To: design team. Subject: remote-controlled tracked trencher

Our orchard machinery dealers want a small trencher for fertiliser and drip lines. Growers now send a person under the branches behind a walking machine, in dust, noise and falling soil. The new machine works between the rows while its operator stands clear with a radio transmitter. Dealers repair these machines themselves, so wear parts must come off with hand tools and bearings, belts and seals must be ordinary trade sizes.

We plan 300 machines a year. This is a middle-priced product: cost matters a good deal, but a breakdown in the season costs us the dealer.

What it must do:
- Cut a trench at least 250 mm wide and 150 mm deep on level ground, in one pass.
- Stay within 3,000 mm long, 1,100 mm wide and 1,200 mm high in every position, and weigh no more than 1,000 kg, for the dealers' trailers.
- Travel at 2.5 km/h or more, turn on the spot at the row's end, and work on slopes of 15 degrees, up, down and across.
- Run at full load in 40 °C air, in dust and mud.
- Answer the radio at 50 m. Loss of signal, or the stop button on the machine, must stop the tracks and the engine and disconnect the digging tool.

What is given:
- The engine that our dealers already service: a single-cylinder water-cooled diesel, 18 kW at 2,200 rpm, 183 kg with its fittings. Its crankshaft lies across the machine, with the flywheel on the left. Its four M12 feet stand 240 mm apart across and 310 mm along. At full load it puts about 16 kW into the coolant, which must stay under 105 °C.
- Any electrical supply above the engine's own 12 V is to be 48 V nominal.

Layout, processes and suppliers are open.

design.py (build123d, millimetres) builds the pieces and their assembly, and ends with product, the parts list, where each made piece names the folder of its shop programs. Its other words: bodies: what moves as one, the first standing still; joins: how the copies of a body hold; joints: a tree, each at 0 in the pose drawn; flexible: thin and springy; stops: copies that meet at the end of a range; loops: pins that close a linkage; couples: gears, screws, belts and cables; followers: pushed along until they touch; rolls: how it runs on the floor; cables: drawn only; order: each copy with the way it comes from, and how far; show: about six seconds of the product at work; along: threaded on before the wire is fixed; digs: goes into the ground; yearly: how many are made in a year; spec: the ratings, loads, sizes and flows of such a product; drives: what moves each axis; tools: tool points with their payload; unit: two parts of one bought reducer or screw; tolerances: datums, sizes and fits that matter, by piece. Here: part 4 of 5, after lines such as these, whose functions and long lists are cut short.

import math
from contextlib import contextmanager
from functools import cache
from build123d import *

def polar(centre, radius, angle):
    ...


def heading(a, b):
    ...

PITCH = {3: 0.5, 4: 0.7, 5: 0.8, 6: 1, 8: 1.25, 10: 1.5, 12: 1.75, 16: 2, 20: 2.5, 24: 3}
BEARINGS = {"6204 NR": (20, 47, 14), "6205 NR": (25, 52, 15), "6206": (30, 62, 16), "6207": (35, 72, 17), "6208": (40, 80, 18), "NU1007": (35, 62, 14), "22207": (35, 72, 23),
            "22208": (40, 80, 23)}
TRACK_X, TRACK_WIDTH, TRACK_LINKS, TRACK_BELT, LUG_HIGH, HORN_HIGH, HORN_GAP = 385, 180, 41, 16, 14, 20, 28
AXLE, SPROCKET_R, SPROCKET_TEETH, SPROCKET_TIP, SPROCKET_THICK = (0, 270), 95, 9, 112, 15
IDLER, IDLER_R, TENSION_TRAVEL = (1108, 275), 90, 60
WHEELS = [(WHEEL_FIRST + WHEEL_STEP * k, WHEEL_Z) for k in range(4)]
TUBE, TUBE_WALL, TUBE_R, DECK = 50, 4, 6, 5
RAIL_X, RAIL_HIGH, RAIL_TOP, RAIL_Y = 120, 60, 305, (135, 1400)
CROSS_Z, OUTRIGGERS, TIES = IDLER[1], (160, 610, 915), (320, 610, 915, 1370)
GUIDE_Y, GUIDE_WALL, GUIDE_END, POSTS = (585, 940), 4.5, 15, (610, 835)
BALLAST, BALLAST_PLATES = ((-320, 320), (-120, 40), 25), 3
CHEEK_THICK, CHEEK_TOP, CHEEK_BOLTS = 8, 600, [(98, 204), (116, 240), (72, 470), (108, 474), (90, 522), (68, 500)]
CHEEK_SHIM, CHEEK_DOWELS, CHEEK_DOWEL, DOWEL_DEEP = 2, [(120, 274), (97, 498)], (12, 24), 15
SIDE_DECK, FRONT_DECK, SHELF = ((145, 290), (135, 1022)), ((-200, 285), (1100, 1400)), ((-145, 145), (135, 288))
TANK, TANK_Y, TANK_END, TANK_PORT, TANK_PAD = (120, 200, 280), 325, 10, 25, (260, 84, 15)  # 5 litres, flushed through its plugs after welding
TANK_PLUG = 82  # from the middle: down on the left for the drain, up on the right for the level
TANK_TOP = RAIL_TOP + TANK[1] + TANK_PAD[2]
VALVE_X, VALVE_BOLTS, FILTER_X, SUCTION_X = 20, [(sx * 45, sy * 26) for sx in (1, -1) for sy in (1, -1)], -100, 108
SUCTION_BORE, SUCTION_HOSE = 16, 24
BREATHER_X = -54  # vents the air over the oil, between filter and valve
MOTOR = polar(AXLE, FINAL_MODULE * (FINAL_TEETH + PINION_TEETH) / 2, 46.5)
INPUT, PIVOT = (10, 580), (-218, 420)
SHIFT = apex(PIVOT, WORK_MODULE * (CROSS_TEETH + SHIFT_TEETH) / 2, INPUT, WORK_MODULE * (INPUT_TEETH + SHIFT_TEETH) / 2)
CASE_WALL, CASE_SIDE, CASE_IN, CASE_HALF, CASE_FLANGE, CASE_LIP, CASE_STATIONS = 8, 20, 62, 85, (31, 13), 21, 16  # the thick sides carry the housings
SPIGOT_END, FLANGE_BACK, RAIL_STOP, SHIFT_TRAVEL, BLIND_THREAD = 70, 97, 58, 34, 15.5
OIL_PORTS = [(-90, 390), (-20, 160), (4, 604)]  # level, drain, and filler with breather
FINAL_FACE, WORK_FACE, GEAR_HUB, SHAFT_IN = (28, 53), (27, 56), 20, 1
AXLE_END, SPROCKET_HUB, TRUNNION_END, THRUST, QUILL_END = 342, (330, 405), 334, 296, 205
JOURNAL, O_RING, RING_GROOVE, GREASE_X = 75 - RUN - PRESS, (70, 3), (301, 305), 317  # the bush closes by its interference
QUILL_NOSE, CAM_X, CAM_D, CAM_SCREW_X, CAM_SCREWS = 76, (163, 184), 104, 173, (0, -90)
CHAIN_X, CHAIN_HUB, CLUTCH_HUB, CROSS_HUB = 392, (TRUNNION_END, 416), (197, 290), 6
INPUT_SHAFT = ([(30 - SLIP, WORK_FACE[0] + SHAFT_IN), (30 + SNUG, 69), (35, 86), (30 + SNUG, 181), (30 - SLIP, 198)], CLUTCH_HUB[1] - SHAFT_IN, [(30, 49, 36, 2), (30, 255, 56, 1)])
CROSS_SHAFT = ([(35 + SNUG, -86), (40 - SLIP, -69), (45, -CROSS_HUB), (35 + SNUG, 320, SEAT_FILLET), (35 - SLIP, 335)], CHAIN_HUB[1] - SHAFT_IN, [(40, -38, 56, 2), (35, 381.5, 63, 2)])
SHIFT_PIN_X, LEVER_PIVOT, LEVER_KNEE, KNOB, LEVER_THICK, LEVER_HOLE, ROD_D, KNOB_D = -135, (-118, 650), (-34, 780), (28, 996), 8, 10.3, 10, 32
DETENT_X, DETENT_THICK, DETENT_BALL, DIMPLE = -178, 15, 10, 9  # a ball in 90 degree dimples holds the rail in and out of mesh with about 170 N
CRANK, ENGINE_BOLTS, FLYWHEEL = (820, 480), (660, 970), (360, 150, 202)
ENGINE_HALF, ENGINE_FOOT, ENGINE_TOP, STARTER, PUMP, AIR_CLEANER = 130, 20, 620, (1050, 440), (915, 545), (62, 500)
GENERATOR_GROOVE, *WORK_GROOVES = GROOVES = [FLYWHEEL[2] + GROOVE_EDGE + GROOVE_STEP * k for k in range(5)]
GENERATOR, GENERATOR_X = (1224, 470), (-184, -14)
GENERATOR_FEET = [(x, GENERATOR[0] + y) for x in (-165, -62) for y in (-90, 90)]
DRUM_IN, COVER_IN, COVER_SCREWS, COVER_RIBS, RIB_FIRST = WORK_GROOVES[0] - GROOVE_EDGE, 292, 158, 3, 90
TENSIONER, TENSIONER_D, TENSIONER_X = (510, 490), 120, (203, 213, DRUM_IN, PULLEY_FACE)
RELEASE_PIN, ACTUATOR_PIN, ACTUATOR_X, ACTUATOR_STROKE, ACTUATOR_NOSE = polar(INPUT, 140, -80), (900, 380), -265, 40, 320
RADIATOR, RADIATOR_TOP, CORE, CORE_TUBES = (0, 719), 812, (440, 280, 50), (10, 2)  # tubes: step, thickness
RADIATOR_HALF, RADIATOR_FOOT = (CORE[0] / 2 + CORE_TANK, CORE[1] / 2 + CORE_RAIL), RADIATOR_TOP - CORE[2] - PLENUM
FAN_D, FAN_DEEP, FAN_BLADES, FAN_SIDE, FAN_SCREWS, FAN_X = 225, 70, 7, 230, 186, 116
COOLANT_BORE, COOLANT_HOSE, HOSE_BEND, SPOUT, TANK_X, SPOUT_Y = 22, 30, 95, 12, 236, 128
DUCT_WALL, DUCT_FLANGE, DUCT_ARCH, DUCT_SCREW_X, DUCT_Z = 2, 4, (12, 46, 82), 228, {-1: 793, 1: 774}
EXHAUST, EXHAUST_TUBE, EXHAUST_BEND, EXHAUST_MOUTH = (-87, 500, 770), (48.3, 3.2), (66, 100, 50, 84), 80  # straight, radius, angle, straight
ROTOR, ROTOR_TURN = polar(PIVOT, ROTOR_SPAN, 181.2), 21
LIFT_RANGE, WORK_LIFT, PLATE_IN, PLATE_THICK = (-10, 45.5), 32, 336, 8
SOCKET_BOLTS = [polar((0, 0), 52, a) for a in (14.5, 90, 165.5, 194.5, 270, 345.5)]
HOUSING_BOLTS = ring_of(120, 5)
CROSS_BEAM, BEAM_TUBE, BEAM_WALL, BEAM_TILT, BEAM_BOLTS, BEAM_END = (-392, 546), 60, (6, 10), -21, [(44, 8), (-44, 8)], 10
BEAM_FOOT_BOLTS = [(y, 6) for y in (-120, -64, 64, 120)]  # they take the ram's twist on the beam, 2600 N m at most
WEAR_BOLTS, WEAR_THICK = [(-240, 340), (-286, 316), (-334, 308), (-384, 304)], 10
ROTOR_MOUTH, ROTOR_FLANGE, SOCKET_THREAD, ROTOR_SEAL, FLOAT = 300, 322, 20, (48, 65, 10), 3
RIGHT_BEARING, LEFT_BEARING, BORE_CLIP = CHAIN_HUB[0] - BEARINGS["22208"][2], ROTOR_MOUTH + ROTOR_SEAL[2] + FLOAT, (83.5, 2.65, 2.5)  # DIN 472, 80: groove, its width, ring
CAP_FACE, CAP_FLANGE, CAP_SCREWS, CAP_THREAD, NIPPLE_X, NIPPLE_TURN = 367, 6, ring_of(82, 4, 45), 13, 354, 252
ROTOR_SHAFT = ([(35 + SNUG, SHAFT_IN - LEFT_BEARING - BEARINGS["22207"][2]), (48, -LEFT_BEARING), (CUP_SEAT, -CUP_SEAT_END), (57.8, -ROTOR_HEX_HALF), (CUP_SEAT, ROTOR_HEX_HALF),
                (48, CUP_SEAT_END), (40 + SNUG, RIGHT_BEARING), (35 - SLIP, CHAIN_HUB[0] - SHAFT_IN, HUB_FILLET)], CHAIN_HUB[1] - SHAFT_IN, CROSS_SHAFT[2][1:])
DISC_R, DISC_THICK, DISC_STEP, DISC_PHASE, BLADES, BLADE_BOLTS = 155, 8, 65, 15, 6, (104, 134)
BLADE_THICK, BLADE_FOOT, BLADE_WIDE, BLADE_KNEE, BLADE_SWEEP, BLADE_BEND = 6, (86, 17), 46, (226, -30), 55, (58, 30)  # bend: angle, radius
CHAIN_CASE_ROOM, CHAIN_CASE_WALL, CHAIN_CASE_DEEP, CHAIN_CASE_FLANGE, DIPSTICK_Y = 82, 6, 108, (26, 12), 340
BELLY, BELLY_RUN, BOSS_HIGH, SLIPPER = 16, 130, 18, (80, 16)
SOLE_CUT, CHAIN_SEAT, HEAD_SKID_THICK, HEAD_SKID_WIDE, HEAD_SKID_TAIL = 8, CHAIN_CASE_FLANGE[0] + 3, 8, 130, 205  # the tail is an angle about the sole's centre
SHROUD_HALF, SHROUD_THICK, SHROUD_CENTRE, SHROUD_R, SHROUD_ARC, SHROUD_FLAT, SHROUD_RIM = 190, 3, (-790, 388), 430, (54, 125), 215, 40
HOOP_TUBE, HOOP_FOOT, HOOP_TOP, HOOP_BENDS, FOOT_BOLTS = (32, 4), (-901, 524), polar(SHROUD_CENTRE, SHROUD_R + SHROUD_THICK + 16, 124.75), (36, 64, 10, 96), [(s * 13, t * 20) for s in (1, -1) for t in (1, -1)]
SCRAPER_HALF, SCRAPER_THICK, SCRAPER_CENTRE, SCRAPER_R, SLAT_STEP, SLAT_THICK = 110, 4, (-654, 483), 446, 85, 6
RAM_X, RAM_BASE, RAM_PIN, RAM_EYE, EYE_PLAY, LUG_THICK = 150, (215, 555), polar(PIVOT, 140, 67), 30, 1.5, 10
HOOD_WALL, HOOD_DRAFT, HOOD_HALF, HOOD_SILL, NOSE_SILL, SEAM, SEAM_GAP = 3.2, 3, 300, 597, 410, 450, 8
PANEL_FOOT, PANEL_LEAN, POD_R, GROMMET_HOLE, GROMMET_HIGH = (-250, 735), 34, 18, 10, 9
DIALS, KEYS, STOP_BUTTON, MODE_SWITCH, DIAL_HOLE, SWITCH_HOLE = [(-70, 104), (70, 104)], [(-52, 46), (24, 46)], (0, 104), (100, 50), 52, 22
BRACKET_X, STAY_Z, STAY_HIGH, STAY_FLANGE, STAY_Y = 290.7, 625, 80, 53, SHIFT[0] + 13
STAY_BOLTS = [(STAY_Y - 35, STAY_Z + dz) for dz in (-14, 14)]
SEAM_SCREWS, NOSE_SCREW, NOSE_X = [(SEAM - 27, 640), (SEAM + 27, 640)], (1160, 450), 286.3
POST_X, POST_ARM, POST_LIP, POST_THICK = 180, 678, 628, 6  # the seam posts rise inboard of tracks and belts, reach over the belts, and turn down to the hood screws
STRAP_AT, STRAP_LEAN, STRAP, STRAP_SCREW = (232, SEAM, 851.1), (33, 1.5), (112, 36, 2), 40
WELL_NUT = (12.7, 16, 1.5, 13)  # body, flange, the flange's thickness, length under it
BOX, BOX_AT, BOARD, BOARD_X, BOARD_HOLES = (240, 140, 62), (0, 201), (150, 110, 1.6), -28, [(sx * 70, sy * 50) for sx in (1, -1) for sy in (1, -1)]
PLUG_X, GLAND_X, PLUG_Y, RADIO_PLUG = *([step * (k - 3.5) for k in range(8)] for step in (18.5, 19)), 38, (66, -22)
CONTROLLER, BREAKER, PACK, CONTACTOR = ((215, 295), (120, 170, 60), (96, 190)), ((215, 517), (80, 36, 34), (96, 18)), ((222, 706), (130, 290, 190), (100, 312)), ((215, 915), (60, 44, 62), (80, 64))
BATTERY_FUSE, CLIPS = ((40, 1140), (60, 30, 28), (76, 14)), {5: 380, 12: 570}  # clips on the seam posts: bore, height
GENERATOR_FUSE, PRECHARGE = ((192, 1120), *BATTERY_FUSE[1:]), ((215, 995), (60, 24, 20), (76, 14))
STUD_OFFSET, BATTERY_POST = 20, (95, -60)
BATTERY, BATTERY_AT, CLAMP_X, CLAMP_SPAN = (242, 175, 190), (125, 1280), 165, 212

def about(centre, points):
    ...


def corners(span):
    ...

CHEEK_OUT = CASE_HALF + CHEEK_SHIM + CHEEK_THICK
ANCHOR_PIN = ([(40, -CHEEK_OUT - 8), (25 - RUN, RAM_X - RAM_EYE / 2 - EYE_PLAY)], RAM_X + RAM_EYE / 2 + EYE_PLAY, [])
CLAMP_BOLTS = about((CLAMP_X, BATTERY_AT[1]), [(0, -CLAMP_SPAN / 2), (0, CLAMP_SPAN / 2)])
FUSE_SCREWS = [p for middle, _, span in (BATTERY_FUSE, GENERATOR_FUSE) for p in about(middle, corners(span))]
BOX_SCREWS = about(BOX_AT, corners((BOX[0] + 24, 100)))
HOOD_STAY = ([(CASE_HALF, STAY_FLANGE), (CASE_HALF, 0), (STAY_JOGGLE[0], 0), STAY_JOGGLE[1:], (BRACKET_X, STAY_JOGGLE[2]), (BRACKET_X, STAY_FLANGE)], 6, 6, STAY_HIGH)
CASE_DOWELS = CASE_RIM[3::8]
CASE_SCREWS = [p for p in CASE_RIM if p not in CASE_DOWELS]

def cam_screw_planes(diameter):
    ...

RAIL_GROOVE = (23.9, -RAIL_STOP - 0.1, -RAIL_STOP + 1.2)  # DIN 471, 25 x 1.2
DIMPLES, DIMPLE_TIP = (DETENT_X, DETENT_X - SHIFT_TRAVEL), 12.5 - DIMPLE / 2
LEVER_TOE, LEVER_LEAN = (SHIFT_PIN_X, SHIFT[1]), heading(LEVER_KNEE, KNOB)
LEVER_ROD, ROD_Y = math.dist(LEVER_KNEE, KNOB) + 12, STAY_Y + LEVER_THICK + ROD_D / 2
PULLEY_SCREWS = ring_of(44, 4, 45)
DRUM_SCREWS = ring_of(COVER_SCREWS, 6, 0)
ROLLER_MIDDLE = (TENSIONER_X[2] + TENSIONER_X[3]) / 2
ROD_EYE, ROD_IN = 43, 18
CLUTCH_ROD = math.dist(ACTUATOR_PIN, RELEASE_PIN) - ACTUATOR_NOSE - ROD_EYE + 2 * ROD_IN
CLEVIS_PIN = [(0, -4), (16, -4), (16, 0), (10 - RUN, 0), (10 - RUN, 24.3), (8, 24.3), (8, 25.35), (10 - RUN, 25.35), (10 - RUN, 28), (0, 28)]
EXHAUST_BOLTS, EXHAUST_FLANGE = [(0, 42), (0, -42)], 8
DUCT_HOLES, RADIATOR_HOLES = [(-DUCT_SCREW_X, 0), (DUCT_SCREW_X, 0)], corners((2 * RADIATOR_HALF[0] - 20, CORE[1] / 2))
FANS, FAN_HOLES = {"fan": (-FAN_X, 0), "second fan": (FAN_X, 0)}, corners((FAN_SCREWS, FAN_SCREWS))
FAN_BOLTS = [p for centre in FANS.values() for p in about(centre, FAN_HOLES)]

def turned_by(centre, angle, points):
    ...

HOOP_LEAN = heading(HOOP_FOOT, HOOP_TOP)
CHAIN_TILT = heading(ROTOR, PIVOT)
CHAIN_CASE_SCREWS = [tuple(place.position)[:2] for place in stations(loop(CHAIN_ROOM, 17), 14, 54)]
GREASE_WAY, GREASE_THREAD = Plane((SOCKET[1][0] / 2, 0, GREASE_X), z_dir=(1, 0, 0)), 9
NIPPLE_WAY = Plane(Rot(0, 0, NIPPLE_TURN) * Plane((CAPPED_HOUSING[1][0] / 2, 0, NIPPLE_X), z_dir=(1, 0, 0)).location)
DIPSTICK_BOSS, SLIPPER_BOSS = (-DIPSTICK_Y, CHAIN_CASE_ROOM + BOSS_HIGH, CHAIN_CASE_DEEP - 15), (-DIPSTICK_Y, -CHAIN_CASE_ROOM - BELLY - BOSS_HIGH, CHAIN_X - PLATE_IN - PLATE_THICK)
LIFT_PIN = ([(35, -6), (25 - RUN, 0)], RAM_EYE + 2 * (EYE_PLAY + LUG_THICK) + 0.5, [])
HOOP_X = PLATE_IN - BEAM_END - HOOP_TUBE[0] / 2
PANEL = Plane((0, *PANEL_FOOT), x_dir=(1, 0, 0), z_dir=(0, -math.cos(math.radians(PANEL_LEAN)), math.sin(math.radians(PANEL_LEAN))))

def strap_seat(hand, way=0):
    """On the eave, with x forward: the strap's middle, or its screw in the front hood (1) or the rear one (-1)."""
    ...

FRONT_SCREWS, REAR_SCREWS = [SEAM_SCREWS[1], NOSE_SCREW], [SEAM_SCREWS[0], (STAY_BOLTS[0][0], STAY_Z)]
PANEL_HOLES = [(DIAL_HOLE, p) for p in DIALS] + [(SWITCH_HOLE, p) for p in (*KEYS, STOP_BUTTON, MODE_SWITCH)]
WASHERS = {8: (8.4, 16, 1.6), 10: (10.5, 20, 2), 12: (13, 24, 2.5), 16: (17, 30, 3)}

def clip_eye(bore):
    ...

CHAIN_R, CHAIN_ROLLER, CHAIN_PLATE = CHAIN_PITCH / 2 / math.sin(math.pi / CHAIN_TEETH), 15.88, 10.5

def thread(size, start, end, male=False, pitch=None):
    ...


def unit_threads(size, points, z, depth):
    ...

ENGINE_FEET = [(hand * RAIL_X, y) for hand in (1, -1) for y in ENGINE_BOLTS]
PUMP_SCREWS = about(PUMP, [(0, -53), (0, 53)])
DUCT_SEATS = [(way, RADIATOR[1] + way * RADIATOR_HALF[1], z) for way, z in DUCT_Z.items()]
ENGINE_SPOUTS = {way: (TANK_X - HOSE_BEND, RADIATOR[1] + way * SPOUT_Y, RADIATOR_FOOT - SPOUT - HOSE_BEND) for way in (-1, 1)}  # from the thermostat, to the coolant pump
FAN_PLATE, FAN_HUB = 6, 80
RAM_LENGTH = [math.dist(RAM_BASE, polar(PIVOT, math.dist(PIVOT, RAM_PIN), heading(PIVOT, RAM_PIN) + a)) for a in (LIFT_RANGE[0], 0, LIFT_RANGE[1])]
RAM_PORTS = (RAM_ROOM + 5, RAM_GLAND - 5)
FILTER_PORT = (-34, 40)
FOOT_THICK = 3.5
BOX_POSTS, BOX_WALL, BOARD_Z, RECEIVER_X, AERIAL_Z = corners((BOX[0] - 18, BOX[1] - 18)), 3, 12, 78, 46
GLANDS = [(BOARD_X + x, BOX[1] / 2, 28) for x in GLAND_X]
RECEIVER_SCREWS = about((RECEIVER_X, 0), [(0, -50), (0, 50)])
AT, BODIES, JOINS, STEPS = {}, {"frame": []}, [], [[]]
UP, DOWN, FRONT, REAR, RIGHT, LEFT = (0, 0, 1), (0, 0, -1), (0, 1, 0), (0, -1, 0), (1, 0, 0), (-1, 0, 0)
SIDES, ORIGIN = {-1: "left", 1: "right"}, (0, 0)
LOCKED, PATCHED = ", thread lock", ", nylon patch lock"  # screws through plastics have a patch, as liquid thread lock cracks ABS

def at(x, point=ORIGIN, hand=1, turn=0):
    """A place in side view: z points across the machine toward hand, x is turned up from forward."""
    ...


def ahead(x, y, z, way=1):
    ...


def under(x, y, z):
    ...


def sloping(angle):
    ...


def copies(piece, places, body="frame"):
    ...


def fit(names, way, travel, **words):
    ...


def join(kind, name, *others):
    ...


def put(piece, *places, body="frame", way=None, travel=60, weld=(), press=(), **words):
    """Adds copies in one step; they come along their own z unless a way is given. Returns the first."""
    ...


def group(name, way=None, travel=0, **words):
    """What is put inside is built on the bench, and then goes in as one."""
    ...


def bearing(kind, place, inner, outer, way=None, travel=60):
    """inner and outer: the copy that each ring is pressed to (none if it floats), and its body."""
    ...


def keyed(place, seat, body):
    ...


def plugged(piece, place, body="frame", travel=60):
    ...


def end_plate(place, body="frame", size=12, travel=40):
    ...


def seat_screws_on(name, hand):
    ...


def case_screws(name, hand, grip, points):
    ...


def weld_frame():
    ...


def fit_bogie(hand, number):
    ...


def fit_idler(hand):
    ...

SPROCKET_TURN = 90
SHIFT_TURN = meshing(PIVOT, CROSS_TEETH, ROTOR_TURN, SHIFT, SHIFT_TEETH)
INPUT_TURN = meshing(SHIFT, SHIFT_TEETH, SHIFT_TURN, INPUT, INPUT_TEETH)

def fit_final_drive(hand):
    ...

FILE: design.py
def build_left_case():
    case = put("Left case", at(0))
    fit_final_drive(-1)
    shaft_place = at(0, INPUT, -1, INPUT_TURN)
    with group("input", LEFT, 400):
        quill = put("Input quill", at(0, INPUT, -1))
        bearing("6206", at(-SPIGOT_END, INPUT, -1), ("Input shaft-1", "input"), (quill, "frame"), RIGHT)
        put("Input shaft", shaft_place, body="input", travel=200)
        bearing("6206", at(-INPUT_SHAFT[0][3][1], INPUT, -1), ("Input shaft-1", "input"), (quill, "frame"), travel=120)
        put("Seal 40x62x7", at(7 - QUILL_END, INPUT, -1), travel=110, press=[quill])
        for seat in INPUT_SHAFT[2]:
            keyed(shaft_place, seat, "input")
    seat_screws_on("quill", -1)
    put("Input pinion", shaft_place, body="input", way=RIGHT, travel=100)
    end_plate(at(-WORK_FACE[0], INPUT), "input")
    with group("left trunnion", LEFT, 400):
        trunnion = put("Trunnion", at(0, PIVOT, -1))
        bearing("6207", at(-SPIGOT_END, PIVOT, -1), ("Cross shaft-1", "cross shaft"), (trunnion, "frame"), RIGHT)
    seat_screws_on("trunnion", -1)
    shaft_place = at(0, PIVOT, 1, ROTOR_TURN)
    with group("cross shaft", RIGHT, 120):
        put("Cross shaft", shaft_place, body="cross shaft")
        keyed(shaft_place, CROSS_SHAFT[2][0], "cross shaft")
        put("Cross gear", at(0, PIVOT, -1, ROTOR_TURN), body="cross shaft", travel=100)
    end_plate(at(-SPIGOT_END - BEARINGS["6207"][2], PIVOT, -1), "cross shaft", travel=300)
    put("Bore cap", at(-CROSS_SHAFT[0][3][1], PIVOT, -1), press=[trunnion])
    with group("shift rail", RIGHT, 560):
        rail, wide = put("Shift rail", at(0, SHIFT), body="shift rail"), BEARINGS["6205 NR"][2]
        middle = RAIL_GROOVE[2] + wide
        with group("shift gear", LEFT, 220):
            wheel = put("Shift gear", at(0, SHIFT, -1, SHIFT_TURN), body="shift gear")
            for side in SIDES:
                bearing("6205 NR", at(middle, SHIFT, side), (rail, "shift rail"), (wheel, "shift gear"))
        join("snap", put("Circlip 25", at(-RAIL_STOP, SHIFT), body="shift rail", way=LEFT, travel=180), rail)
    put("Dowel 10x24", *[at(-12, p) for p in CASE_DOWELS], press=[case])


def build_gear_case():
    """The joint, all flanges and the faces under the end washers get anaerobic sealant; the case holds 80W-90 oil up to its level plug."""
    build_left_case()
    with group("right case", RIGHT, 420):
        put("Right case", at(0))
        fit_final_drive(1)
        with group("right trunnion", RIGHT, 400):
            trunnion = put("Trunnion", at(0, PIVOT))
            put("Seal 45x72x10", at(SPIGOT_END + 7, PIVOT), way=LEFT, press=[trunnion])
        seat_screws_on("trunnion", 1)
        for piece, point in zip(("Oil plug", "Oil plug", "Breather"), OIL_PORTS):
            plugged(piece, at(CASE_HALF, point), travel=400)
    put("Cap screw M8x25" + LOCKED, *[at(1 - CASE_FLANGE[1], p, -1) for p in CASE_SCREWS], travel=400)
    bearing("NU1007", at(CROSS_SHAFT[0][3][1], PIVOT), ("Cross shaft-1", "cross shaft"), (trunnion, "frame"), travel=110)
    keyed(at(0, PIVOT, 1, ROTOR_TURN), CROSS_SHAFT[2][1], "cross shaft")
    for hand in SIDES:
        put("Seal 25x35x7", at(hand * (CASE_HALF - 7), SHIFT, hand), travel=160, press=[f"{SIDES[hand].title()} case-1"])
        put("O-ring", at(hand * sum(RING_GROOVE) / 2, PIVOT, hand), travel=120)


def fit_track(hand):
    body = f"{SIDES[hand]} sprocket"
    with group(body, (hand, 0, 0), 100):
        hub = put("Sprocket hub", at(0, AXLE, hand, SPROCKET_TURN), body=body)
        put("Sprocket wheel", at(hand * (TRACK_X - SPROCKET_THICK / 2), AXLE, hand, SPROCKET_TURN), body=body, weld=[hub])
    end_plate(at(hand * SPROCKET_HUB[1], AXLE, hand), body)
    put("Track", at(hand * TRACK_X), in_place="wound")  # an endless track, levered on with the idler drawn back


def fit_lever():
    for hand in SIDES:
        with group(f"{SIDES[hand]} stay", UP, 200):
            stay = put("Hood stay", Plane((0, STAY_Y, STAY_Z), x_dir=(hand, 0, 0), z_dir=REAR).location)
            if hand < 0:
                put("Detent plate", ahead(DETENT_X, STAY_Y + DETENT_THICK, SHIFT[1], -1), way=FRONT, weld=[stay])
        case_screws("Cap screw M10x20" + LOCKED, hand, HOOD_STAY[1], STAY_BOLTS)
    put("Dowel 10x36", ahead(SHIFT_PIN_X, SHIFT[0] - 12.5, SHIFT[1]), body="shift rail", way=REAR, travel=200, press=["Shift rail-1"])
    ball = ahead(DETENT_X, SHIFT[0] + DIMPLE_TIP + DETENT_BALL / math.sqrt(2), SHIFT[1])
    fit(copies("Detent body", [ahead(DETENT_X, STAY_Y, SHIFT[1])]) + copies("Detent ball", [ball], "detent"), FRONT, 24)
    put("Detent nut", ahead(DETENT_X, STAY_Y + DETENT_THICK, SHIFT[1]), travel=24)
    (x, z), lean = LEVER_PIVOT, polar(ORIGIN, 1, LEVER_LEAN)
    along_rod = lambda p: Plane((p[0], ROD_Y, p[1]), x_dir=FRONT, z_dir=(lean[0], 0, lean[1])).location
    with group("lever", FRONT, 24):
        lever = put("Shift lever", ahead(0, STAY_Y + LEVER_THICK, 0, -1), body="lever")
        put("Lever rod", along_rod(polar(KNOB, -LEVER_ROD, LEVER_LEAN)), body="lever", way=FRONT, weld=[lever])
    put("Bolt M10x30", ahead(x, STAY_Y - HOOD_STAY[1], z, -1))
    put("Wave washer M10", ahead(x, STAY_Y + LEVER_THICK, z), travel=24)
    put("Washer M10", ahead(x, STAY_Y + LEVER_THICK + 0.5, z), travel=24)
    put("Lock nut M10", ahead(x, STAY_Y + LEVER_THICK + 2.5, z), travel=24)
    return along_rod(KNOB)


def fit_cooling():
    flange = under(*RADIATOR, RADIATOR_FOOT)
    with group("fans", LEFT, 520):
        put("Duct flange", flange)
        for body, centre in FANS.items():
            fan = flange * Pos(*centre, DUCT_FLANGE)
            fit(copies("Fan frame", [fan]) + copies("Fan impeller", [fan], body), DOWN, 60)
        put("Cap screw M5x10" + PATCHED, *[flange * Pos(*p, DUCT_FLANGE + FAN_PLATE) for p in FAN_BOLTS], travel=100)
    put("Cap screw M6x16" + PATCHED, *[flange * Pos(*p, DUCT_FLANGE) for p in RADIATOR_HOLES], travel=200)
    for way, y, z in DUCT_SEATS:
        wall = Plane((0, y, z), x_dir=(-way, 0, 0), z_dir=(0, way, 0)).location
        put("Air duct", wall, way=UP, travel=120)
        put("Cap screw M6x16" + PATCHED, *[wall * Pos(*p, DUCT_WALL) for p in DUCT_HOLES], travel=200)
    join("linked", put("Silencer wrap", Pos(*EXHAUST[:2]), in_place="wound"), "Silencer-1")  # three layers of the exhaust pipe's tape


def fit_engine():
    with group("engine", UP, 600):
        parts = [copies(name, [Pos()])[0] for name in ("Engine block", "Fuel tank", "Radiator", "Silencer", "Starter")] + copies("Pump drive", [at(0, PUMP)], "pump")
        parts += copies("Air cleaner", [Pos(*AIR_CLEANER, CRANK[1] + 90)]) + copies("Engine flywheel", [at(0, CRANK, -1)], "crank")
        fit(parts, None, 0)
        fit_cooling()
        put("Engine pulley", at(0, CRANK, -1), body="crank")
        put("Cap screw M8x30" + LOCKED, *[at(-FLYWHEEL[2] - 14, p, -1) for p in about(CRANK, PULLEY_SCREWS)], body="crank", travel=90)
        fit(copies("Gear pump", [at(ENGINE_HALF, PUMP)]) + copies("Pump shaft", [at(ENGINE_HALF, PUMP)], "pump"), RIGHT, 60)
        put("Cap screw M10x25" + LOCKED, *[at(ENGINE_HALF + 12, p) for p in PUMP_SCREWS], travel=120)
        for y, way in zip(ENGINE_BOLTS, (REAR, FRONT)):
            for name, z in (("Washer M12", 0), ("Lock nut M12", WASHERS[12][2])):
                put(name, *[Pos(hand * RAIL_X, y, RAIL_TOP + ENGINE_FOOT + z) for hand in SIDES], way=way, travel=300)
    put("Bolt M12x100", *[under(*p, RAIL_TOP - RAIL_HIGH) for p in ENGINE_FEET], travel=120)
    fit(copies("Generator", [Pos()]) + copies("Generator pulley", [at(0, GENERATOR, -1)], "generator"), UP, 600)
    put("Cap screw M8x25", *[Pos(*p, RAIL_TOP + DECK + 8) for p in GENERATOR_FEET])
    put("Washer M8", *[under(*p, RAIL_TOP) for p in GENERATOR_FEET], travel=100)
    put("Lock nut M8", *[under(*p, RAIL_TOP - WASHERS[8][2]) for p in GENERATOR_FEET], travel=100)
    put("Generator belt", at(-GENERATOR_GROOVE), in_place="wound")  # like the work belts, an endless belt that is laid on slack


CLUTCH_LINE = heading(ACTUATOR_PIN, RELEASE_PIN)


def clevis(pin, body):
    name = put("Clevis pin", at(ACTUATOR_X - 8, pin), body=body, way=LEFT, travel=240)
    join("snap", put("E-clip 8", at(ACTUATOR_X - 8 + CLEVIS_PIN[4][1], pin, 1, 90), body=body, way=DOWN, travel=20), name)


def fit_actuator():
    line = at(ACTUATOR_X, ACTUATOR_PIN, 1, CLUTCH_LINE)
    with group("actuator", path=[[0, 0, 100], [-400, 0, 0]]):
        fit(copies("Actuator", [at(ACTUATOR_X, ACTUATOR_PIN, -1, CLUTCH_LINE)], "actuator") + copies("Actuator rod", [line], "clutch rod"), None, 0)
        rod = line * Pos(ACTUATOR_NOSE - ROD_IN, 0) * Rot(0, 90, 0)
        with group("clutch rod", sloping(CLUTCH_LINE), 30):
            put("Clutch rod", rod, body="clutch rod")
            put("Nut M10", rod * Pos(0, 0, ROD_IN), body="clutch rod", way=sloping(CLUTCH_LINE + 180))
            put("Nut M10", rod * under(0, 0, CLUTCH_ROD - ROD_IN), body="clutch rod", way=sloping(CLUTCH_LINE))
    clevis(ACTUATOR_PIN, "frame")


def fit_clutch():
    shaft_place = at(0, INPUT, -1, INPUT_TURN)
    quill = at(0, INPUT, -1)
    fit(copies("Clutch hub", [shaft_place], "input") + copies("Clutch pack", [shaft_place], "input") + copies("Clutch cam", [quill])
        + copies("Clutch release", [at(0, INPUT, -1, heading(INPUT, RELEASE_PIN))], "clutch release"), LEFT, 320)
    for plane in cam_screw_planes(CAM_D - 4):
        put("Cap screw M8x20" + LOCKED, quill * plane.location, travel=30)
    put("Clutch drum", shaft_place, body="input", travel=280)
    end_plate(at(-CLUTCH_HUB[1], INPUT, -1), "input")
    put("Clutch cover", shaft_place, body="input", travel=220)
    put("Cap screw M8x90" + LOCKED, *[shaft_place * Pos(*p, COVER_IN + 6) for p in DRUM_SCREWS], body="input", travel=220)
    with group("tensioner", LEFT, 300):
        axle = put("Tensioner axle", at(0, TENSIONER, -1))
        with group("tensioner roller", LEFT, 60):
            roller = put("Tensioner roller", at(0, TENSIONER, -1), body="tensioner")
            for side in SIDES:
                bearing("6204 NR", at(-ROLLER_MIDDLE, TENSIONER, side), (axle, "frame"), (roller, "tensioner"))
        end_plate(at(-ROLLER_MIDDLE - BEARINGS["6204 NR"][2], TENSIONER, -1), size=8)
    put("Washer M16", at(-TENSIONER_X[0], TENSIONER), travel=30)
    put("Lock nut M16", at(WASHERS[16][2] - TENSIONER_X[0], TENSIONER), travel=30)
    for x in WORK_GROOVES:
        put("Work belt", at(-x), in_place="wound")
    put("Rod eye", at(ACTUATOR_X, RELEASE_PIN, 1, CLUTCH_LINE + 180), body="clutch rod", way=sloping(CLUTCH_LINE), travel=24)
    clevis(RELEASE_PIN, "clutch release")


def fit_hydraulics():
    """Filter and elbow are screwed in first, while their spouts have room to go round."""
    put("Return filter", Pos(FILTER_X, TANK_Y, TANK_TOP), travel=220)
    put("Suction elbow", Pos(SUCTION_X, TANK_Y, TANK_TOP), travel=220)
    plugged("Breather", Pos(BREATHER_X, TANK_Y, TANK_TOP), travel=120)
    put("Lift valve", Pos(VALVE_X, TANK_Y, TANK_TOP), way=FRONT, travel=100)
    put("Cap screw M8x45" + LOCKED, *[Pos(*p, TANK_TOP + 34) for p in about((VALVE_X, TANK_Y), VALVE_BOLTS)])
    for hand in SIDES:
        plugged("Oil plug", at(hand * (TANK[2] / 2 + TANK_END), (TANK_Y, RAIL_TOP + TANK[1] / 2 + hand * TANK_PLUG), hand))
    line = heading(RAM_BASE, RAM_PIN)
    fit(copies("Ram barrel", [at(RAM_X, RAM_BASE, 1, line)], "ram barrel") + copies("Ram rod", [at(RAM_X, RAM_PIN, 1, line)], "ram rod"), RIGHT, 360)
    end_plate(at(ANCHOR_PIN[1], RAM_BASE))


def deck_under(unit):
    return RAIL_TOP + DECK * (unit[0][1] > FRONT_DECK[1][0])


def clip_place(hand, z):
    return at(hand * POST_X, (SEAM, z), hand, 90)


def fit_electrics():
    for name, unit in DECK_UNITS.items():
        middle, _, span = unit
        put(name, Pos(*middle, deck_under(unit)), travel=120)
        put("Cap screw M5x10" + PATCHED, *[Pos(*p, deck_under(unit) + FOOT_THICK) for p in about(middle, corners(span))], travel=200)
    for hand, (bore, z) in zip(SIDES, CLIPS.items()):
        put(f"Cable clip {bore}", clip_place(hand, z), travel=40)
        put("Cap screw M5x8" + LOCKED, clip_place(hand, z) * Pos(0, 0, 2), travel=40)
    deck = RAIL_TOP + DECK
    put("Battery", Pos(*BATTERY_AT, deck), travel=400)
    put("Stud M6x225", *[Pos(*p, RAIL_TOP + 215) for p in CLAMP_BOLTS], travel=400)
    put("Lock nut M6", *[under(*p, RAIL_TOP) for p in CLAMP_BOLTS], travel=100)
    put("Battery clamp", Pos(CLAMP_X, BATTERY_AT[1], deck + BATTERY[2]), travel=300)
    put("Lock nut M6", *[Pos(*p, deck + BATTERY[2] + DECK) for p in CLAMP_BOLTS], travel=300)


def fit_control_box():
    box = Pos(*BOX_AT, CHEEK_TOP + DECK)
    with group("control box", UP, 300):
        put("Control box", box)
        put("Relay board", box * Pos(BOARD_X, 0, BOARD_Z))
        put("Receiver", box * Pos(RECEIVER_X, 0, BOARD_Z))
        put("Pan screw M3x8", *[box * Pos(*p, BOARD_Z + BOARD[2]) for p in about((BOARD_X, 0), BOARD_HOLES) + RECEIVER_SCREWS], travel=70)
        put("Cable gland", *[box * ahead(*p) for p in GLANDS])
        put("Aerial", box * Plane((BOX[0] / 2, 0, AERIAL_Z), x_dir=FRONT, z_dir=RIGHT).location)
        put("Box lid", box * Pos(0, 0, BOX[2]), travel=120)
        put("Pan screw M4x12", *[box * Pos(*p, BOX[2] + 4) for p in BOX_POSTS], travel=120)
    put("Cap screw M5x10" + PATCHED, *[Pos(*p, CHEEK_TOP + DECK + FOOT_THICK) for p in BOX_SCREWS], travel=200)


# For each disc: its x, the side of it that its blades lie on, and the way that each blade is bent
CUTTERS = [(-DISC_STEP, [1] * BLADES, [-1, -1, 1] * 2), (0, [-1, 1] * 3, [-1, 1] * 3), (DISC_STEP, [-1] * BLADES, [-1, 1, 1] * 2)]


def build_rotor():
    rotor = put("Rotor shaft", at(0, ROTOR, 1, ROTOR_TURN), body="rotor")
    for x, faces, bends in (CUTTERS[1], CUTTERS[0], CUTTERS[2]):
        flip = 1 if x else -1
        put("Cutter disc", at(x - flip * DISC_THICK / 2, ROTOR, flip, ROTOR_TURN), body="rotor", way=LEFT if x < 0 else RIGHT, travel=420, weld=[rotor])
    for x, faces, bends in (CUTTERS[1], CUTTERS[0], CUTTERS[2]):
        for k, (face, bend) in enumerate(zip(faces, bends)):
            turn = ROTOR_TURN + (DISC_PHASE if x else -DISC_PHASE) + 360 * k / BLADES
            middle, holes = x + face * (DISC_THICK + BLADE_THICK) / 2, [polar(ROTOR, r, turn) for r in BLADE_BOLTS]
            put(f"{SIDES[bend].title()} blade", at(middle + BLADE_THICK / 2, ROTOR, -1, turn), body="rotor", way=sloping(turn), travel=220)
            put("Blade bolt", *[at(x - face * DISC_THICK / 2, p, -face, turn) for p in holes], body="rotor", travel=34)
            put("Lock nut M12", *[at(middle + face * BLADE_THICK / 2, p, face, turn) for p in holes], body="rotor", travel=20)
    for hand in SIDES:
        put("Seal cup", at(0, ROTOR, hand), body="rotor", travel=140, press=[rotor])

def weld_guard():
    inner = PLATE_IN - BEAM_END
    beam = put("Cross beam", at(-inner, CROSS_BEAM, 1, BEAM_TILT), body="head")
    for x in (RAM_X - RAM_EYE / 2 - EYE_PLAY - LUG_THICK, RAM_X + RAM_EYE / 2 + EYE_PLAY):
        put("Lift lug", at(x, CROSS_BEAM, 1, BEAM_TILT), body="head", way=sloping(BEAM_TILT), weld=[beam])
    put("Beam end", at(-PLATE_IN, CROSS_BEAM, 1, BEAM_TILT), body="head", way=LEFT, weld=[beam])
    put("Beam foot", at(inner, CROSS_BEAM), body="head", weld=[beam])
    cheeks = [put("Shroud cheek", at(x), body="head", way=UP, weld=[beam]) for x in (-SHROUD_HALF, SHROUD_HALF - DECK)]
    shroud = put("Shroud", at(0), body="head", way=UP, travel=300, weld=cheeks)
    put("Shroud rib", at(-DECK / 2), body="head", way=UP, weld=[shroud])
    hoop = put("Guard hoop", Plane((0, *HOOP_FOOT), x_dir=RIGHT, z_dir=sloping(HOOP_LEAN + 90)).location, body="head", way=REAR, travel=200, weld=[shroud])
    for hand, x in ((-1, -PLATE_IN), (1, inner)):
        put("Hoop foot", at(x, HOOP_FOOT, 1, HOOP_LEAN), body="head", way=(hand, 0, 0), weld=[hoop])
    for hand in SIDES:
        mouth = Plane((hand * HOOP_X, *polar(HOOP_FOOT, HOOP_BENDS[0], HOOP_LEAN)), z_dir=sloping(HOOP_LEAN + 180))
        put("Tube plug", mouth.location, body="head", travel=20, press=[hoop])
    with group("scraper", DOWN, 400):
        scraper = put("Scraper", at(0), body="head")
        for x in (k * SLAT_STEP - SLAT_THICK / 2 for k in (-1, 0, 1)):
            join("weld", put("Rear slat", at(x), body="head", way=REAR, travel=160, weld=[scraper]), hoop, shroud)
            join("weld", put("Scraper knee", at(x), body="head", way=FRONT, travel=160, weld=[scraper]), shroud)
    join("weld", scraper, shroud)


def fit_rotor_housing(hand):
    with group(f"{SIDES[hand]} housing", RIGHT, 140):
        housing = put("Capped housing" if hand < 0 else "Open housing", at(0, ROTOR, hand), body="head")
        put("Seal 48x65x10", at(hand * (ROTOR_MOUTH + ROTOR_SEAL[2]), ROTOR, -hand), body="head", press=[housing])


def fit_rotor_bearings():
    """The right bearing runs in the chain's oil; the left one is greased, and its cap gets sealant."""
    left = at(0, ROTOR, -1)
    bearing("22208", at(RIGHT_BEARING, ROTOR), ("Rotor shaft-1", "rotor"), ("Open housing-1", "head"), travel=120)
    join("snap", put("Circlip 80", at(CHAIN_HUB[0], ROTOR), body="head", travel=100), "Open housing-1")
    bearing("22207", left * Pos(0, 0, LEFT_BEARING), ("Rotor shaft-1", "rotor"), (None, "head"), travel=80)
    end_plate(left * Pos(0, 0, LEFT_BEARING + BEARINGS["22207"][2]), "rotor", travel=80)
    put("Housing cap", left, body="head")
    put("Cap screw M5x16" + LOCKED, *[left * Pos(*p, CAP_FACE + CAP_FLANGE) for p in CAP_SCREWS], body="head")
    put("Grease nipple", left * NIPPLE_WAY.location, body="head", travel=20)


def plate_bolts(hand, name, points):
    put(name, *[at(hand * (PLATE_IN + PLATE_THICK), p, hand) for p in points], body="head", travel=200)


def fit_chain_case(face):
    """The slipper is bonded on its screw's tip with thread lock. The case's flange gets silicone sealant, which fills what the skid's weld leaves uneven in the plate; the screw's nut, the pivot socket's face and the rotor housing's flange get sealant, like the gear case."""
    x, y, z = SLIPPER_BOSS
    slipper, inward = face * ahead(x, -CHAIN_R - CHAIN_PLATE - 0.1 - SLIPPER[1], z), list(Plane(face).y_dir)
    with group("chain case", RIGHT, 160):
        put("Chain case", face, body="head")
        put("Chain slipper", slipper, body="head", way=LEFT, travel=100)
        with group("slipper screw", [-v for v in inward], 70):
            put("Bolt M12x90" + LOCKED, face * ahead(x, -CHAIN_R - CHAIN_PLATE - 2 - 90, z, -1), body="head")
            put("Nut M12", face * ahead(x, y, z, -1), body="head", way=inward, travel=70)
    put("Cap screw M8x20" + LOCKED, *[face * Pos(*p, CHAIN_CASE_FLANGE[1] - 1) for p in CHAIN_CASE_SCREWS], body="head", travel=160)
    plugged("Dipstick", face * ahead(*DIPSTICK_BOSS), "head", 200)


def fit_head():
    for hand in SIDES:
        with group(f"{SIDES[hand]} socket", (hand, 0, 0), 200):
            socket = put("Pivot socket", at(0, PIVOT, hand), body="head")
            put("Pivot bush", at(0, PIVOT, hand), body="head", way=(-hand, 0, 0), press=[socket])
            put("Grease nipple", at(0, PIVOT, hand) * GREASE_WAY.location, body="head", travel=20)
    with group("left plate", LEFT, 200):
        put("Left plate", at(-PLATE_IN - PLATE_THICK), body="head")
        put("Wear strip", at(-PLATE_IN), body="head")
        plate_bolts(-1, "Bolt M10x20" + LOCKED, WEAR_BOLTS)
        fit_rotor_housing(-1)
        plate_bolts(-1, "Bolt M10x20" + LOCKED, about(ROTOR, HOUSING_BOLTS))
    plate_bolts(-1, "Bolt M10x25" + LOCKED, about(PIVOT, SOCKET_BOLTS))
    with group("rotor", RIGHT, 900):
        build_rotor()
    with group("guard", (0, -1, 1), 900):
        weld_guard()
    fit_rotor_housing(1)
    with group("right plate", RIGHT, 200):
        side_plate = put("Right plate", at(PLATE_IN), body="head")
        put("Head skid", at(PLATE_IN + HEAD_SKID_WIDE / 2), body="head", way=DOWN, weld=[side_plate])
    plate_bolts(1, "Bolt M10x25" + LOCKED, about(PIVOT, SOCKET_BOLTS))
    plate_bolts(1, "Bolt M10x20" + LOCKED, about(ROTOR, HOUSING_BOLTS))
    feet = turned_by(HOOP_FOOT, HOOP_LEAN, FOOT_BOLTS)
    plate_bolts(-1, "Bolt M10x20" + LOCKED, turned_by(CROSS_BEAM, BEAM_TILT, BEAM_BOLTS))
    plate_bolts(1, "Bolt M12x35", about(CROSS_BEAM, BEAM_FOOT_BOLTS))
    put("Lock nut M12", *[at(PLATE_IN - BEAM_END, p, -1) for p in about(CROSS_BEAM, BEAM_FOOT_BOLTS)], body="head", travel=30)
    for hand in SIDES:
        plate_bolts(hand, "Bolt M10x30", feet)
        put("Lock nut M10", *[at(hand * (PLATE_IN - BEAM_END), p, -hand, HOOP_LEAN) for p in feet], body="head", travel=30)
    outside = RAM_X + RAM_EYE / 2 + EYE_PLAY + LUG_THICK
    put("Lift pin", at(outside, RAM_PIN, -1), body="head", way=RIGHT, travel=70)
    with group("lift pin bolt", path=[[-25, 0, 0], [0, -80, 0], [0, 0, 300]]):
        end_plate(at(outside - LIFT_PIN[1], RAM_PIN, -1), "head")
    fit_rotor_bearings()
    keyed(at(0, ROTOR, 1, ROTOR_TURN), ROTOR_SHAFT[2][0], "rotor")
    for centre, body in ((PIVOT, "cross shaft"), (ROTOR, "rotor")):
        put("Chain sprocket", at(0, centre, 1, ROTOR_TURN), body=body, travel=160)
        end_plate(at(CHAIN_HUB[1], centre), body, travel=120)
    face = at(PLATE_IN + PLATE_THICK, PIVOT, 1, CHAIN_TILT)
    put("Chain", at(CHAIN_X, PIVOT, 1, CHAIN_TILT), body="head", in_place="wound")
    fit_chain_case(face)


def hood_seats(points):
    return [(hand, hand * (NOSE_X if p == NOSE_SCREW else BRACKET_X), p) for hand in SIDES for p in points]


def fit_hood(piece, points, way, travel):
    with group(piece.lower(), way, travel):
        hood = put(piece, Pos())
        for hand, x, point in hood_seats(points):
            join("snap", put("Grommet", at(x, point, hand), way=(-hand, 0, 0)), hood)
        for hand in SIDES:
            join("snap", put("Well nut", strap_seat(hand, -1 if piece == "Rear hood" else 1), travel=30), hood)
        if piece == "Rear hood":
            for name, (hole, point) in zip(("Dial", "Dial", "Key switch", "Key switch", "Stop button", "Mode switch"), PANEL_HOLES):
                put(name, PANEL.location * Pos(*point), travel=120)
                put(f"Panel nut {hole}", PANEL.location * under(*point, -HOOD_WALL), travel=56)
    for hand, x, point in hood_seats(points):
        put("Button screw M6x16" + PATCHED, at(x + hand * GROMMET_HIGH, point, hand), travel=220)


def fit_ballast():
    """Three plates, each light enough for one person to lift."""
    face = RAIL_Y[1] + GUIDE_END
    for k in range(BALLAST_PLATES):
        put("Ballast plate", ahead(0, face + k * BALLAST[2], CROSS_Z), travel=200)
    put("Bolt M16x90" + LOCKED, *[ahead(hand * RAIL_X, face + BALLAST_PLATES * BALLAST[2], CROSS_Z) for hand in SIDES], travel=200)


def fit_exhaust():
    with group("exhaust", UP, 200):
        flange = put("Exhaust flange", Pos(*EXHAUST))
        pipe = put("Exhaust pipe", Pos(*EXHAUST) * Pos(0, 0, EXHAUST_FLANGE), weld=[flange])
        # Tape that is wound tight on the pipe; the steel ties at its ends are not drawn
        join("linked", put("Exhaust wrap", Pos(*EXHAUST) * Pos(0, 0, EXHAUST_FLANGE), in_place="wound"), pipe)
    put("Cap screw M8x20" + LOCKED, *[Pos(*p, EXHAUST[2] + EXHAUST_FLANGE) for p in about(EXHAUST, EXHAUST_BOLTS)], travel=240)


def fit_gear_case():
    with group("gear case", REAR, 600):
        build_gear_case()
    for hand in SIDES:
        shim = at(hand * (CASE_HALF + CHEEK_SHIM / 2) - CHEEK_SHIM / 2)
        put("Lower shim", shim, way=sloping(-60), travel=160)
        put("Upper shim", shim, path=[[0, -90, -30], [hand * 400, 0, 0]])
        case_screws("Cap screw M10x25" + LOCKED, hand, CHEEK_SHIM + CHEEK_THICK, CHEEK_BOLTS)
        put("Dowel 12x24", *[at(hand * (CHEEK_OUT - CHEEK_DOWEL[1]), p, hand) for p in CHEEK_DOWELS], travel=40, press=[f"{SIDES[hand].title()} case-1", f"Cheek plate-{1 + (hand > 0)}"])


DECK_UNITS = {"Motor controller": CONTROLLER, "Main breaker": BREAKER, "Buffer pack": PACK, "Contactor": CONTACTOR, "Precharge resistor": PRECHARGE, "Battery fuse": BATTERY_FUSE,
              "Generator fuse": GENERATOR_FUSE}

weld_frame()
for hand in SIDES:
    for number in range(len(WHEELS)):
        fit_bogie(hand, number)
    fit_idler(hand)
fit_gear_case()
for hand in SIDES:
    fit_track(hand)
KNOB_PLACE = fit_lever()
fit_electrics()
fit_hydraulics()
fit_control_box()
fit_actuator()
fit_engine()
fit_clutch()
fit_head()
fit_ballast()
fit_exhaust()
fit_hood("Rear hood", REAR_SCREWS, UP, 500)
put("Ball knob", KNOB_PLACE, body="lever")
fit_hood("Front hood", FRONT_SCREWS, FRONT, 1100)
for hand in SIDES:
    put("Seam strap", strap_seat(hand) * Pos(0, 0, WELL_NUT[2]))
    put("Button screw M6x16" + PATCHED, *[strap_seat(hand, way) * Pos(0, 0, WELL_NUT[2] + STRAP[2]) for way in (1, -1)])


# ---------------------------------------------------------------- cables and hoses

def cable(size, finish, *points, end_on="frame"):
    """Runs through points, and heads at each from the one before to the one after."""
    spots = [Vector(p) for p in points]
    ways = [(spots[min(k + 1, len(spots) - 1)] - spots[max(k - 1, 0)]).normalized() for k in range(len(spots))]
    return {"d": size, "finish": finish, "through": [[end_on if p is spots[-1] else "frame", [round(v, 1) for v in p], [round(v, 3) for v in way]] for p, way in zip(spots, ways)]}


def stud(unit, side):
    (x, y), size, _ = unit
    return (x + side * STUD_OFFSET, y, deck_under(unit) + size[2] + 10)


def battery_post(side):
    return (BATTERY_AT[0] + side * BATTERY_POST[0], BATTERY_AT[1] + BATTERY_POST[1], RAIL_TOP + DECK + BATTERY[2] + 16)


def in_box(x, y, z):
    return (BOX_AT[0] + x, BOX_AT[1] + y, CHEEK_TOP + DECK + z)


def from_box(number):
    """From a plug on the relay board, out through a gland."""
    x, y, z = GLANDS[number]
    return [in_box(x, PLUG_Y, z), in_box(x, y + 10, z), in_box(x, y + 26, z)]


def behind_panel(point, depth):
    return tuple(PANEL.from_local_coords((*point, -depth)))


def jumper(a, deep_a, b, deep_b):
    return cable(3, LOOM, behind_panel(a, deep_a), behind_panel(a, 66), behind_panel(b, 66), behind_panel(b, deep_b))


def through_clip(hand, dx=0, dz=0):
    """Three points forward through the clip on a seam post."""
    bore, z = list(CLIPS.items())[hand > 0]
    up, outward = clip_eye(bore)
    return [(hand * (POST_X + outward) + dx, SEAM + dy, z + up + dz) for dy in (-45, 0, 45)]


def ram_port(number):
    return (RAM_X + 44, *polar(RAM_BASE, RAM_PORTS[number], heading(RAM_BASE, RAM_PIN)))


def coolant_hose(x, y, z):
    """A moulded quarter bend from a spout of the engine up to the radiator's; its two worm clips are not drawn."""
    bend = [(polar((x, z + HOSE_BEND), HOSE_BEND, angle), polar(ORIGIN, 1, angle + 90)) for angle in (-90, -45, 0)]
    return {"d": COOLANT_HOSE, "finish": HOSE, "through": [["frame", [round(p[0], 1), y, round(p[1], 1)], [round(way[0], 3), 0, round(way[1], 3)]] for p, way in bend]}


LIVE, LOOM, HOSE = "red rubber", "black rubber", "#17181a rubber"
CABLES = [
    # Generator through its fuse to the contactor; pack, breaker, contactor with its precharge resistor, and controller; fans; track motors
    cable(11, LIVE, (-60, GENERATOR[0] - 10, 563), (-10, 1196, 574), (80, 1150, 545), (158, 1122, 440), stud(GENERATOR_FUSE, -1)),
    cable(11, LIVE, stud(GENERATOR_FUSE, 1), (208, 1108, 392), (190, 1040, 430), (192, 950, 425), stud(CONTACTOR, -1)),
    cable(11, LOOM, (-60, GENERATOR[0] - 24, 563), (-10, 1172, 566), (140, 1100, 570), (242, 1000, 545), (240, 830, 536), (207, 746, 536), stud(PACK, -1)),
    cable(11, LIVE, stud(PACK, 1), (242, 669, 532), (240, 574, 524), (235, 526, 460), stud(BREAKER, 1)),
    cable(11, LIVE, stud(BREAKER, -1), (186, 515, 392), (143, 535, 420), (139, 600, 420), (139, 820, 420), (143, 875, 424), (184, 910, 418), stud(CONTACTOR, -1)),
    cable(11, LIVE, stud(CONTACTOR, 1), (250, 910, 430), (262, 892, 495), (262, 835, 526), (262, 590, 526), (255, 470, 480), (236, 325, 425), stud(CONTROLLER, 1)),
    cable(11, LOOM, stud(PACK, -1), (202, 669, 532), (200, 574, 524), (195, 470, 480), (195, 325, 425), stud(CONTROLLER, -1)),
    *[cable(3, LIVE, stud(PRECHARGE, side), (PRECHARGE[0][0] + side * STUD_OFFSET, 975, 368), (PRECHARGE[0][0] + side * STUD_OFFSET, 940, 386), stud(CONTACTOR, side)) for side in SIDES],
    cable(5, LOOM, (-FAN_X, RADIATOR[1] - FAN_D / 2, 690), (-92, 593, 688), (-20, 606, 684), (90, 590, 678), (155, 564, 660), (205, 525, 615), (222, 430, 520),
          (215, 360, RAIL_TOP + CONTROLLER[1][2])),
    cable(5, LOOM, (FAN_X + FAN_D / 2, RADIATOR[1], 690), (246, 698, 682), (250, 600, 636), (240, 520, 590), (234, 430, 515), (226, 360, RAIL_TOP + CONTROLLER[1][2])),
    cable(12, LOOM, (235, 210, 345), (246, 188, 354), (261, 166, 372), (265, 145, MOTOR[1])),
    cable(12, LOOM, (175, 380, 345), (150, 408, 348), (80, 414, 350), (-120, 414, 350), (-225, 360, 355), (-262, 220, 376), (-265, 145, MOTOR[1])),
    # Starter battery to starter and engine block, and through its fuse and the master key to the board
    cable(11, LIVE, battery_post(-1), (30, 1190, 545), (25, 1120, 530), (5, 1082, 497), (-30, *polar(STARTER, 58, 60))),
    cable(11, LOOM, battery_post(1), (215, 1190, 542), (175, 1120, 500), (112, 1055, 470), (100, CRANK[0] + 190, CRANK[1] - 20)),
    cable(4, LIVE, battery_post(-1), (20, 1196, 520), (14, 1172, 480), (18, 1148, 400), stud(BATTERY_FUSE, -1)),
    cable(4, LOOM, battery_post(1), (214, 1194, 514), (190, 1160, 470), (110, 1146, 400), (70, 1140, deck_under(BATTERY_FUSE) + BATTERY_FUSE[1][2])),
    cable(5.5, LOOM, behind_panel(KEYS[0], 40), behind_panel(KEYS[0], 62), (0, -140, 728), (80, -100, 735), (220, 100, 700), (200, 345, 658), *through_clip(1, 0, 3.2), (268, 700, 580),
          (264, 1000, 565), (225, 1085, 450), (100, 1122, 385), stud(BATTERY_FUSE, 1)),
    cable(5.5, LOOM, *from_box(6), (30, 345, 660), (44, 305, 700), (70, 150, 735), (60, -80, 748), (0, -132, 742), behind_panel(KEYS[0], 70), behind_panel(KEYS[0], 40)),
    # From the board: clutch actuator, panel, valve coils, engine, contactor, motor controller, receiver and aerial
    cable(4.8, LOOM, *from_box(0), (-125, 340, 630), (-194, 330, 560), (-190, 358, 420), *through_clip(-1), (-200, 518, 362), (-255, 600, 338), (-260, 690, 338), (ACTUATOR_X, 737, 355), end_on="actuator"),
    cable(5.5, LOOM, *from_box(1), (-72, 342, 668), (-55, 310, 712), (20, 150, 750), (40, -40, 770), behind_panel(STOP_BUTTON, 90), behind_panel(STOP_BUTTON, 44)),
    cable(5, LOOM, *from_box(2), (-54, 338, 624), (-49, 342, 604), (-44, 332, 589)),
    cable(5, LOOM, *from_box(3), (-22, 348, 622), (40, 358, 612), (78, 343, 604), (84, 332, 589)),
    cable(5, LOOM, *from_box(4), (0, 366, 640), (120, 372, 640), (176, 376, 612), *through_clip(1, -2.8, -1.6), (196, 600, 586), (180, 690, 586), (ENGINE_HALF, 710, 592)),
    cable(5, LOOM, *from_box(5), (24, 360, 652), (130, 360, 652), (192, 368, 612), *through_clip(1, 2.8, -1.6), (276, 700, 555), (274, 880, 530), (268, 915, 420), (245, 915, 350)),
    cable(5, LOOM, *from_box(7), (66, 340, 640), (190, 345, 632), (262, 338, 520), (262, 330, RAIL_TOP + CONTROLLER[1][2])),
    cable(3.5, LOOM, in_box(RECEIVER_X - 24, -4, 33), in_box(42, -12, 34), in_box(BOARD_X + RADIO_PLUG[0], RADIO_PLUG[1], BOARD_Z + 9)),
    cable(2, LOOM, in_box(RECEIVER_X + 12, 0, BOARD_Z + 24), in_box(RECEIVER_X + 22, 0, 44), in_box(BOX[0] / 2 - BOX_WALL, 0, AERIAL_Z)),
    jumper(STOP_BUTTON, 44, DIALS[0], 48), jumper(STOP_BUTTON, 44, DIALS[1], 48), jumper(STOP_BUTTON, 44, KEYS[1], 40), jumper(KEYS[1], 40, MODE_SWITCH, 36),
    # Hoses: suction, pressure, return, and both ends of the ram
    cable(SUCTION_HOSE, HOSE, (SUCTION_X, TANK_Y + 36, 540), (112, 400, 541), (140, 490, 548), (168, 620, 548), (176, PUMP[0] - 42, PUMP[1])),
    cable(13, HOSE, (176, PUMP[0], PUMP[1] + 40), (176, 870, 603), (176, 760, 604), (165, 560, 600), (130, 430, 590), (40, 400, 585), (0, 382, 556), (-8, TANK_Y + 36, 540)),
    cable(13, HOSE, (-26, TANK_Y + 36, 537), (-48, 394, 556), (-130, 411, 566), (-172, 390, 564), (-172, 346, 561), (FILTER_X + FILTER_PORT[0], TANK_Y, TANK_TOP + FILTER_PORT[1])),
    cable(13, HOSE, (56, TANK_Y + 36, 540), (72, 384, 560), (140, 385, 575), (225, 310, 570), (246, 200, 558), (226, 156, 553), ram_port(0), end_on="ram barrel"),
    cable(13, HOSE, (24, TANK_Y + 36, 540), (44, 386, 572), (140, 384, 598), (250, 300, 590), (270, 100, 562), (240, 0, 548), ram_port(1), end_on="ram barrel"),
    # Coolant: thermostat to radiator, and radiator to pump
    *[coolant_hose(*spout) for spout in ENGINE_SPOUTS.values()],
]


# ---------------------------------------------------------------- the product

BLACK, RED, BLUE, BRIGHT = "#1d1e22 paint", "#d8262c paint", "#3f8fbd paint", "zinc steel"
ENGINE = ("single-cylinder water-cooled diesel engine, 18 kW, governed at 2200 rpm, 1:1 gearbox for an SAE A pump, electric start, 12 V alternator, "
          "coolant pump, thermostat, radiator with a 440 x 280 x 50 core, and fuel solenoid behind a 105 C coolant switch")
GEARMOTOR = "brushless motor 48 V 1.5 kW with 8:1 gearhead, Hall sensors and spring-applied 8 N m brake"
GENERATOR_UNIT, CLUTCH_UNIT = "permanent-magnet generator 56 V 3 kW at 2200 rpm with regulator and SPA pulley", "dry two-plate pulley clutch 200 N m with ball-ramp release"
ACTUATOR, RAM = "linear actuator 12 V 36 W, 750 N, 40 mm stroke, with limit switches and an end-position contact", "double-acting hydraulic cylinder 50/28, 130 mm stroke, 160 bar"
PLUNGER, GEAR_PUMP = "spring plunger GN 615 M16 with ball, 80 to 140 N", "hydraulic gear pump 6 cm3, SAE A flange and 9-tooth shaft"
COOLING_FAN = "brushless motor 48 V 320 W with axial fan 225 x 70, 5400 rpm, 0.58 m3/s in free air and 0.31 m3/s at 360 Pa, IP68, Hall sensor and finger guard"


def made(material, finish, *names):
    return {name: {"folder": name.lower().replace(" ", "_"), "material": material, "finish": finish} for name in names}


def bought(what, finish, grams, material="steel", *threads):
    return {"bought": what, "finish": finish, "material": material, "grams": grams, **({"threads": list(threads)} if threads else {})}


def standard(prefix, norm, finish=BRIGHT):
    return {name: {"bought": f"{norm} {name.split(',')[0].split()[-1]}", "finish": finish} for name in AT if name.startswith(prefix)}


def male(size, length, pitch=None):
    return thread(size, (0, 0, 0), (0, 0, -length), True, pitch)


def hinge(name, point, on="frame", moves=None, x=0, axis=LEFT, **words):
    return {"name": name, "type": "hinge", "on": on, "moves": moves or name, "at": [x, *point], "axis": list(axis), **words}


def slide(name, point, axis, span, on="frame", moves=None, **words):
    return {"name": name, "type": "slide", "on": on, "moves": moves or name, "at": list(point), "axis": list(axis), "range": list(span), **words}


def on_side(piece, hand, count=1, number=0):
    """The name of a copy that both sides have; the left one comes first."""
    return f"{piece}-{(hand > 0) * count + number + 1}"


LEVER_SWING = heading(LEVER_PIVOT, (SHIFT_PIN_X + SHIFT_TRAVEL, SHIFT[1])) - heading(LEVER_PIVOT, LEVER_TOE)
TENSION_TURNS = -360 * TENSION_TRAVEL / PITCH[16]
RAM_RANGE = [RAM_LENGTH[0] - RAM_LENGTH[1], RAM_LENGTH[2] - RAM_LENGTH[1]]
BEARING_GRAMS = {"6204 NR": 110, "6205 NR": 130, "6206": 200, "6207": 290, "6208": 370, "NU1007": 180, "22207": 440, "22208": 530}
# Both rings of the ball bearings sit tight, so they are bought with ISO 5753 clearance C4
BEARING_TYPES = {"6": "sealed ball bearing {}, clearance C4", "N": "cylindrical roller bearing {}", "2": "spherical roller bearing {}"}

product = {
    "name": "Remote-controlled tracked trencher",
    "yearly": 300,
    "pieces": {
        **made("mild steel S235", BLACK, "Frame rail", "Rail sleeve", "Beam sleeve", "Frame tie", "Outrigger", "Rear post", "Guide post", "Tube cap", "Track beam", "Idler guide", "Guide end", "Track skid", "Skid pad", "Rail end", "Ballast plate",
               "Pack shield", "Side deck", "Front deck", "Shelf", "Tank shell", "Tank end", "Tank pad", "Nose post", "Hood stay", "Detent plate", "Tensioner bracket",
               "Actuator lug", "Battery tray", "Battery clamp", "Idler slider", "Idler yoke", "Idler fork", "Shift lever", "Left plate", "Right plate", "Wear strip", "Cutter disc",
               "Housing cap", "Air duct", "Duct flange"),
        **made("structural steel S355", BLACK, "Seam post", "Cross beam", "Beam end", "Beam foot", "Lift lug", "Shroud", "Shroud cheek", "Shroud rib", "Guard hoop", "Hoop foot", "Scraper", "Rear slat",
               "Scraper knee", "Head skid", "Cheek plate"),
        **made("mild steel S235", BRIGHT, "End washer", "Pinion washer", "Idler spacer", "Clutch rod", "Lower shim", "Upper shim", "Seam strap"),
        **made("steel C45", BLACK, "Anchor pin", "Sprocket hub", "Rotor shaft"),
        **made("wear steel 450 HB", BLACK, "Sprocket wheel"),
        **made("steel C45", "blackened steel", "Roller axle", "Idler axle", "Tensioner axle", "Tensioner roller", "Seal cup", "Pivot socket", "Lift pin", "Clevis pin"),
        **made("steel C45", "steel", "Half shaft", "Input shaft", "Shift rail"),
        **made("alloy steel 42CrMo4", "steel", "Cross shaft"),
        **made("case-hardening steel 16MnCr5", "steel", "Final gear", "Motor pinion", "Input pinion", "Shift gear", "Cross gear"),
        **made("cast iron", BLACK, "Left case", "Right case", "Chain case", "Input quill", "Engine pulley", "Clutch drum"),
        **made("ductile iron", BLACK, "Road wheel", "Idler wheel", "Roller carrier", "Axle housing", "Trunnion", "Capped housing", "Open housing"),
        **made("cast iron", BLUE, "Clutch cover"),
        **made("cast iron", "steel", "Chain slipper"),
        **made("phosphor bronze", "phosphor bronze", "Pivot bush"),
        **made("alloy steel 42CrMo4", BLACK, "Left blade", "Right blade", "Lever rod"),
        **made("stainless steel 304", "stainless steel 304", "Exhaust pipe", "Exhaust flange"),
        **made("PC-ABS", RED, "Front hood", "Rear hood"),
        **made("FR4", "green plastic", "Relay board"),
        "Guide end": {**made("mild steel S235", BLACK, "Guide end")["Guide end"], "threads": unit_threads(16, [ORIGIN], GUIDE_END, GUIDE_END)},
        "Front deck": {**made("mild steel S235", BLACK, "Front deck")["Front deck"], "threads": unit_threads(6, CLAMP_BOLTS, DECK, DECK) + unit_threads(5, FUSE_SCREWS, DECK, DECK)},
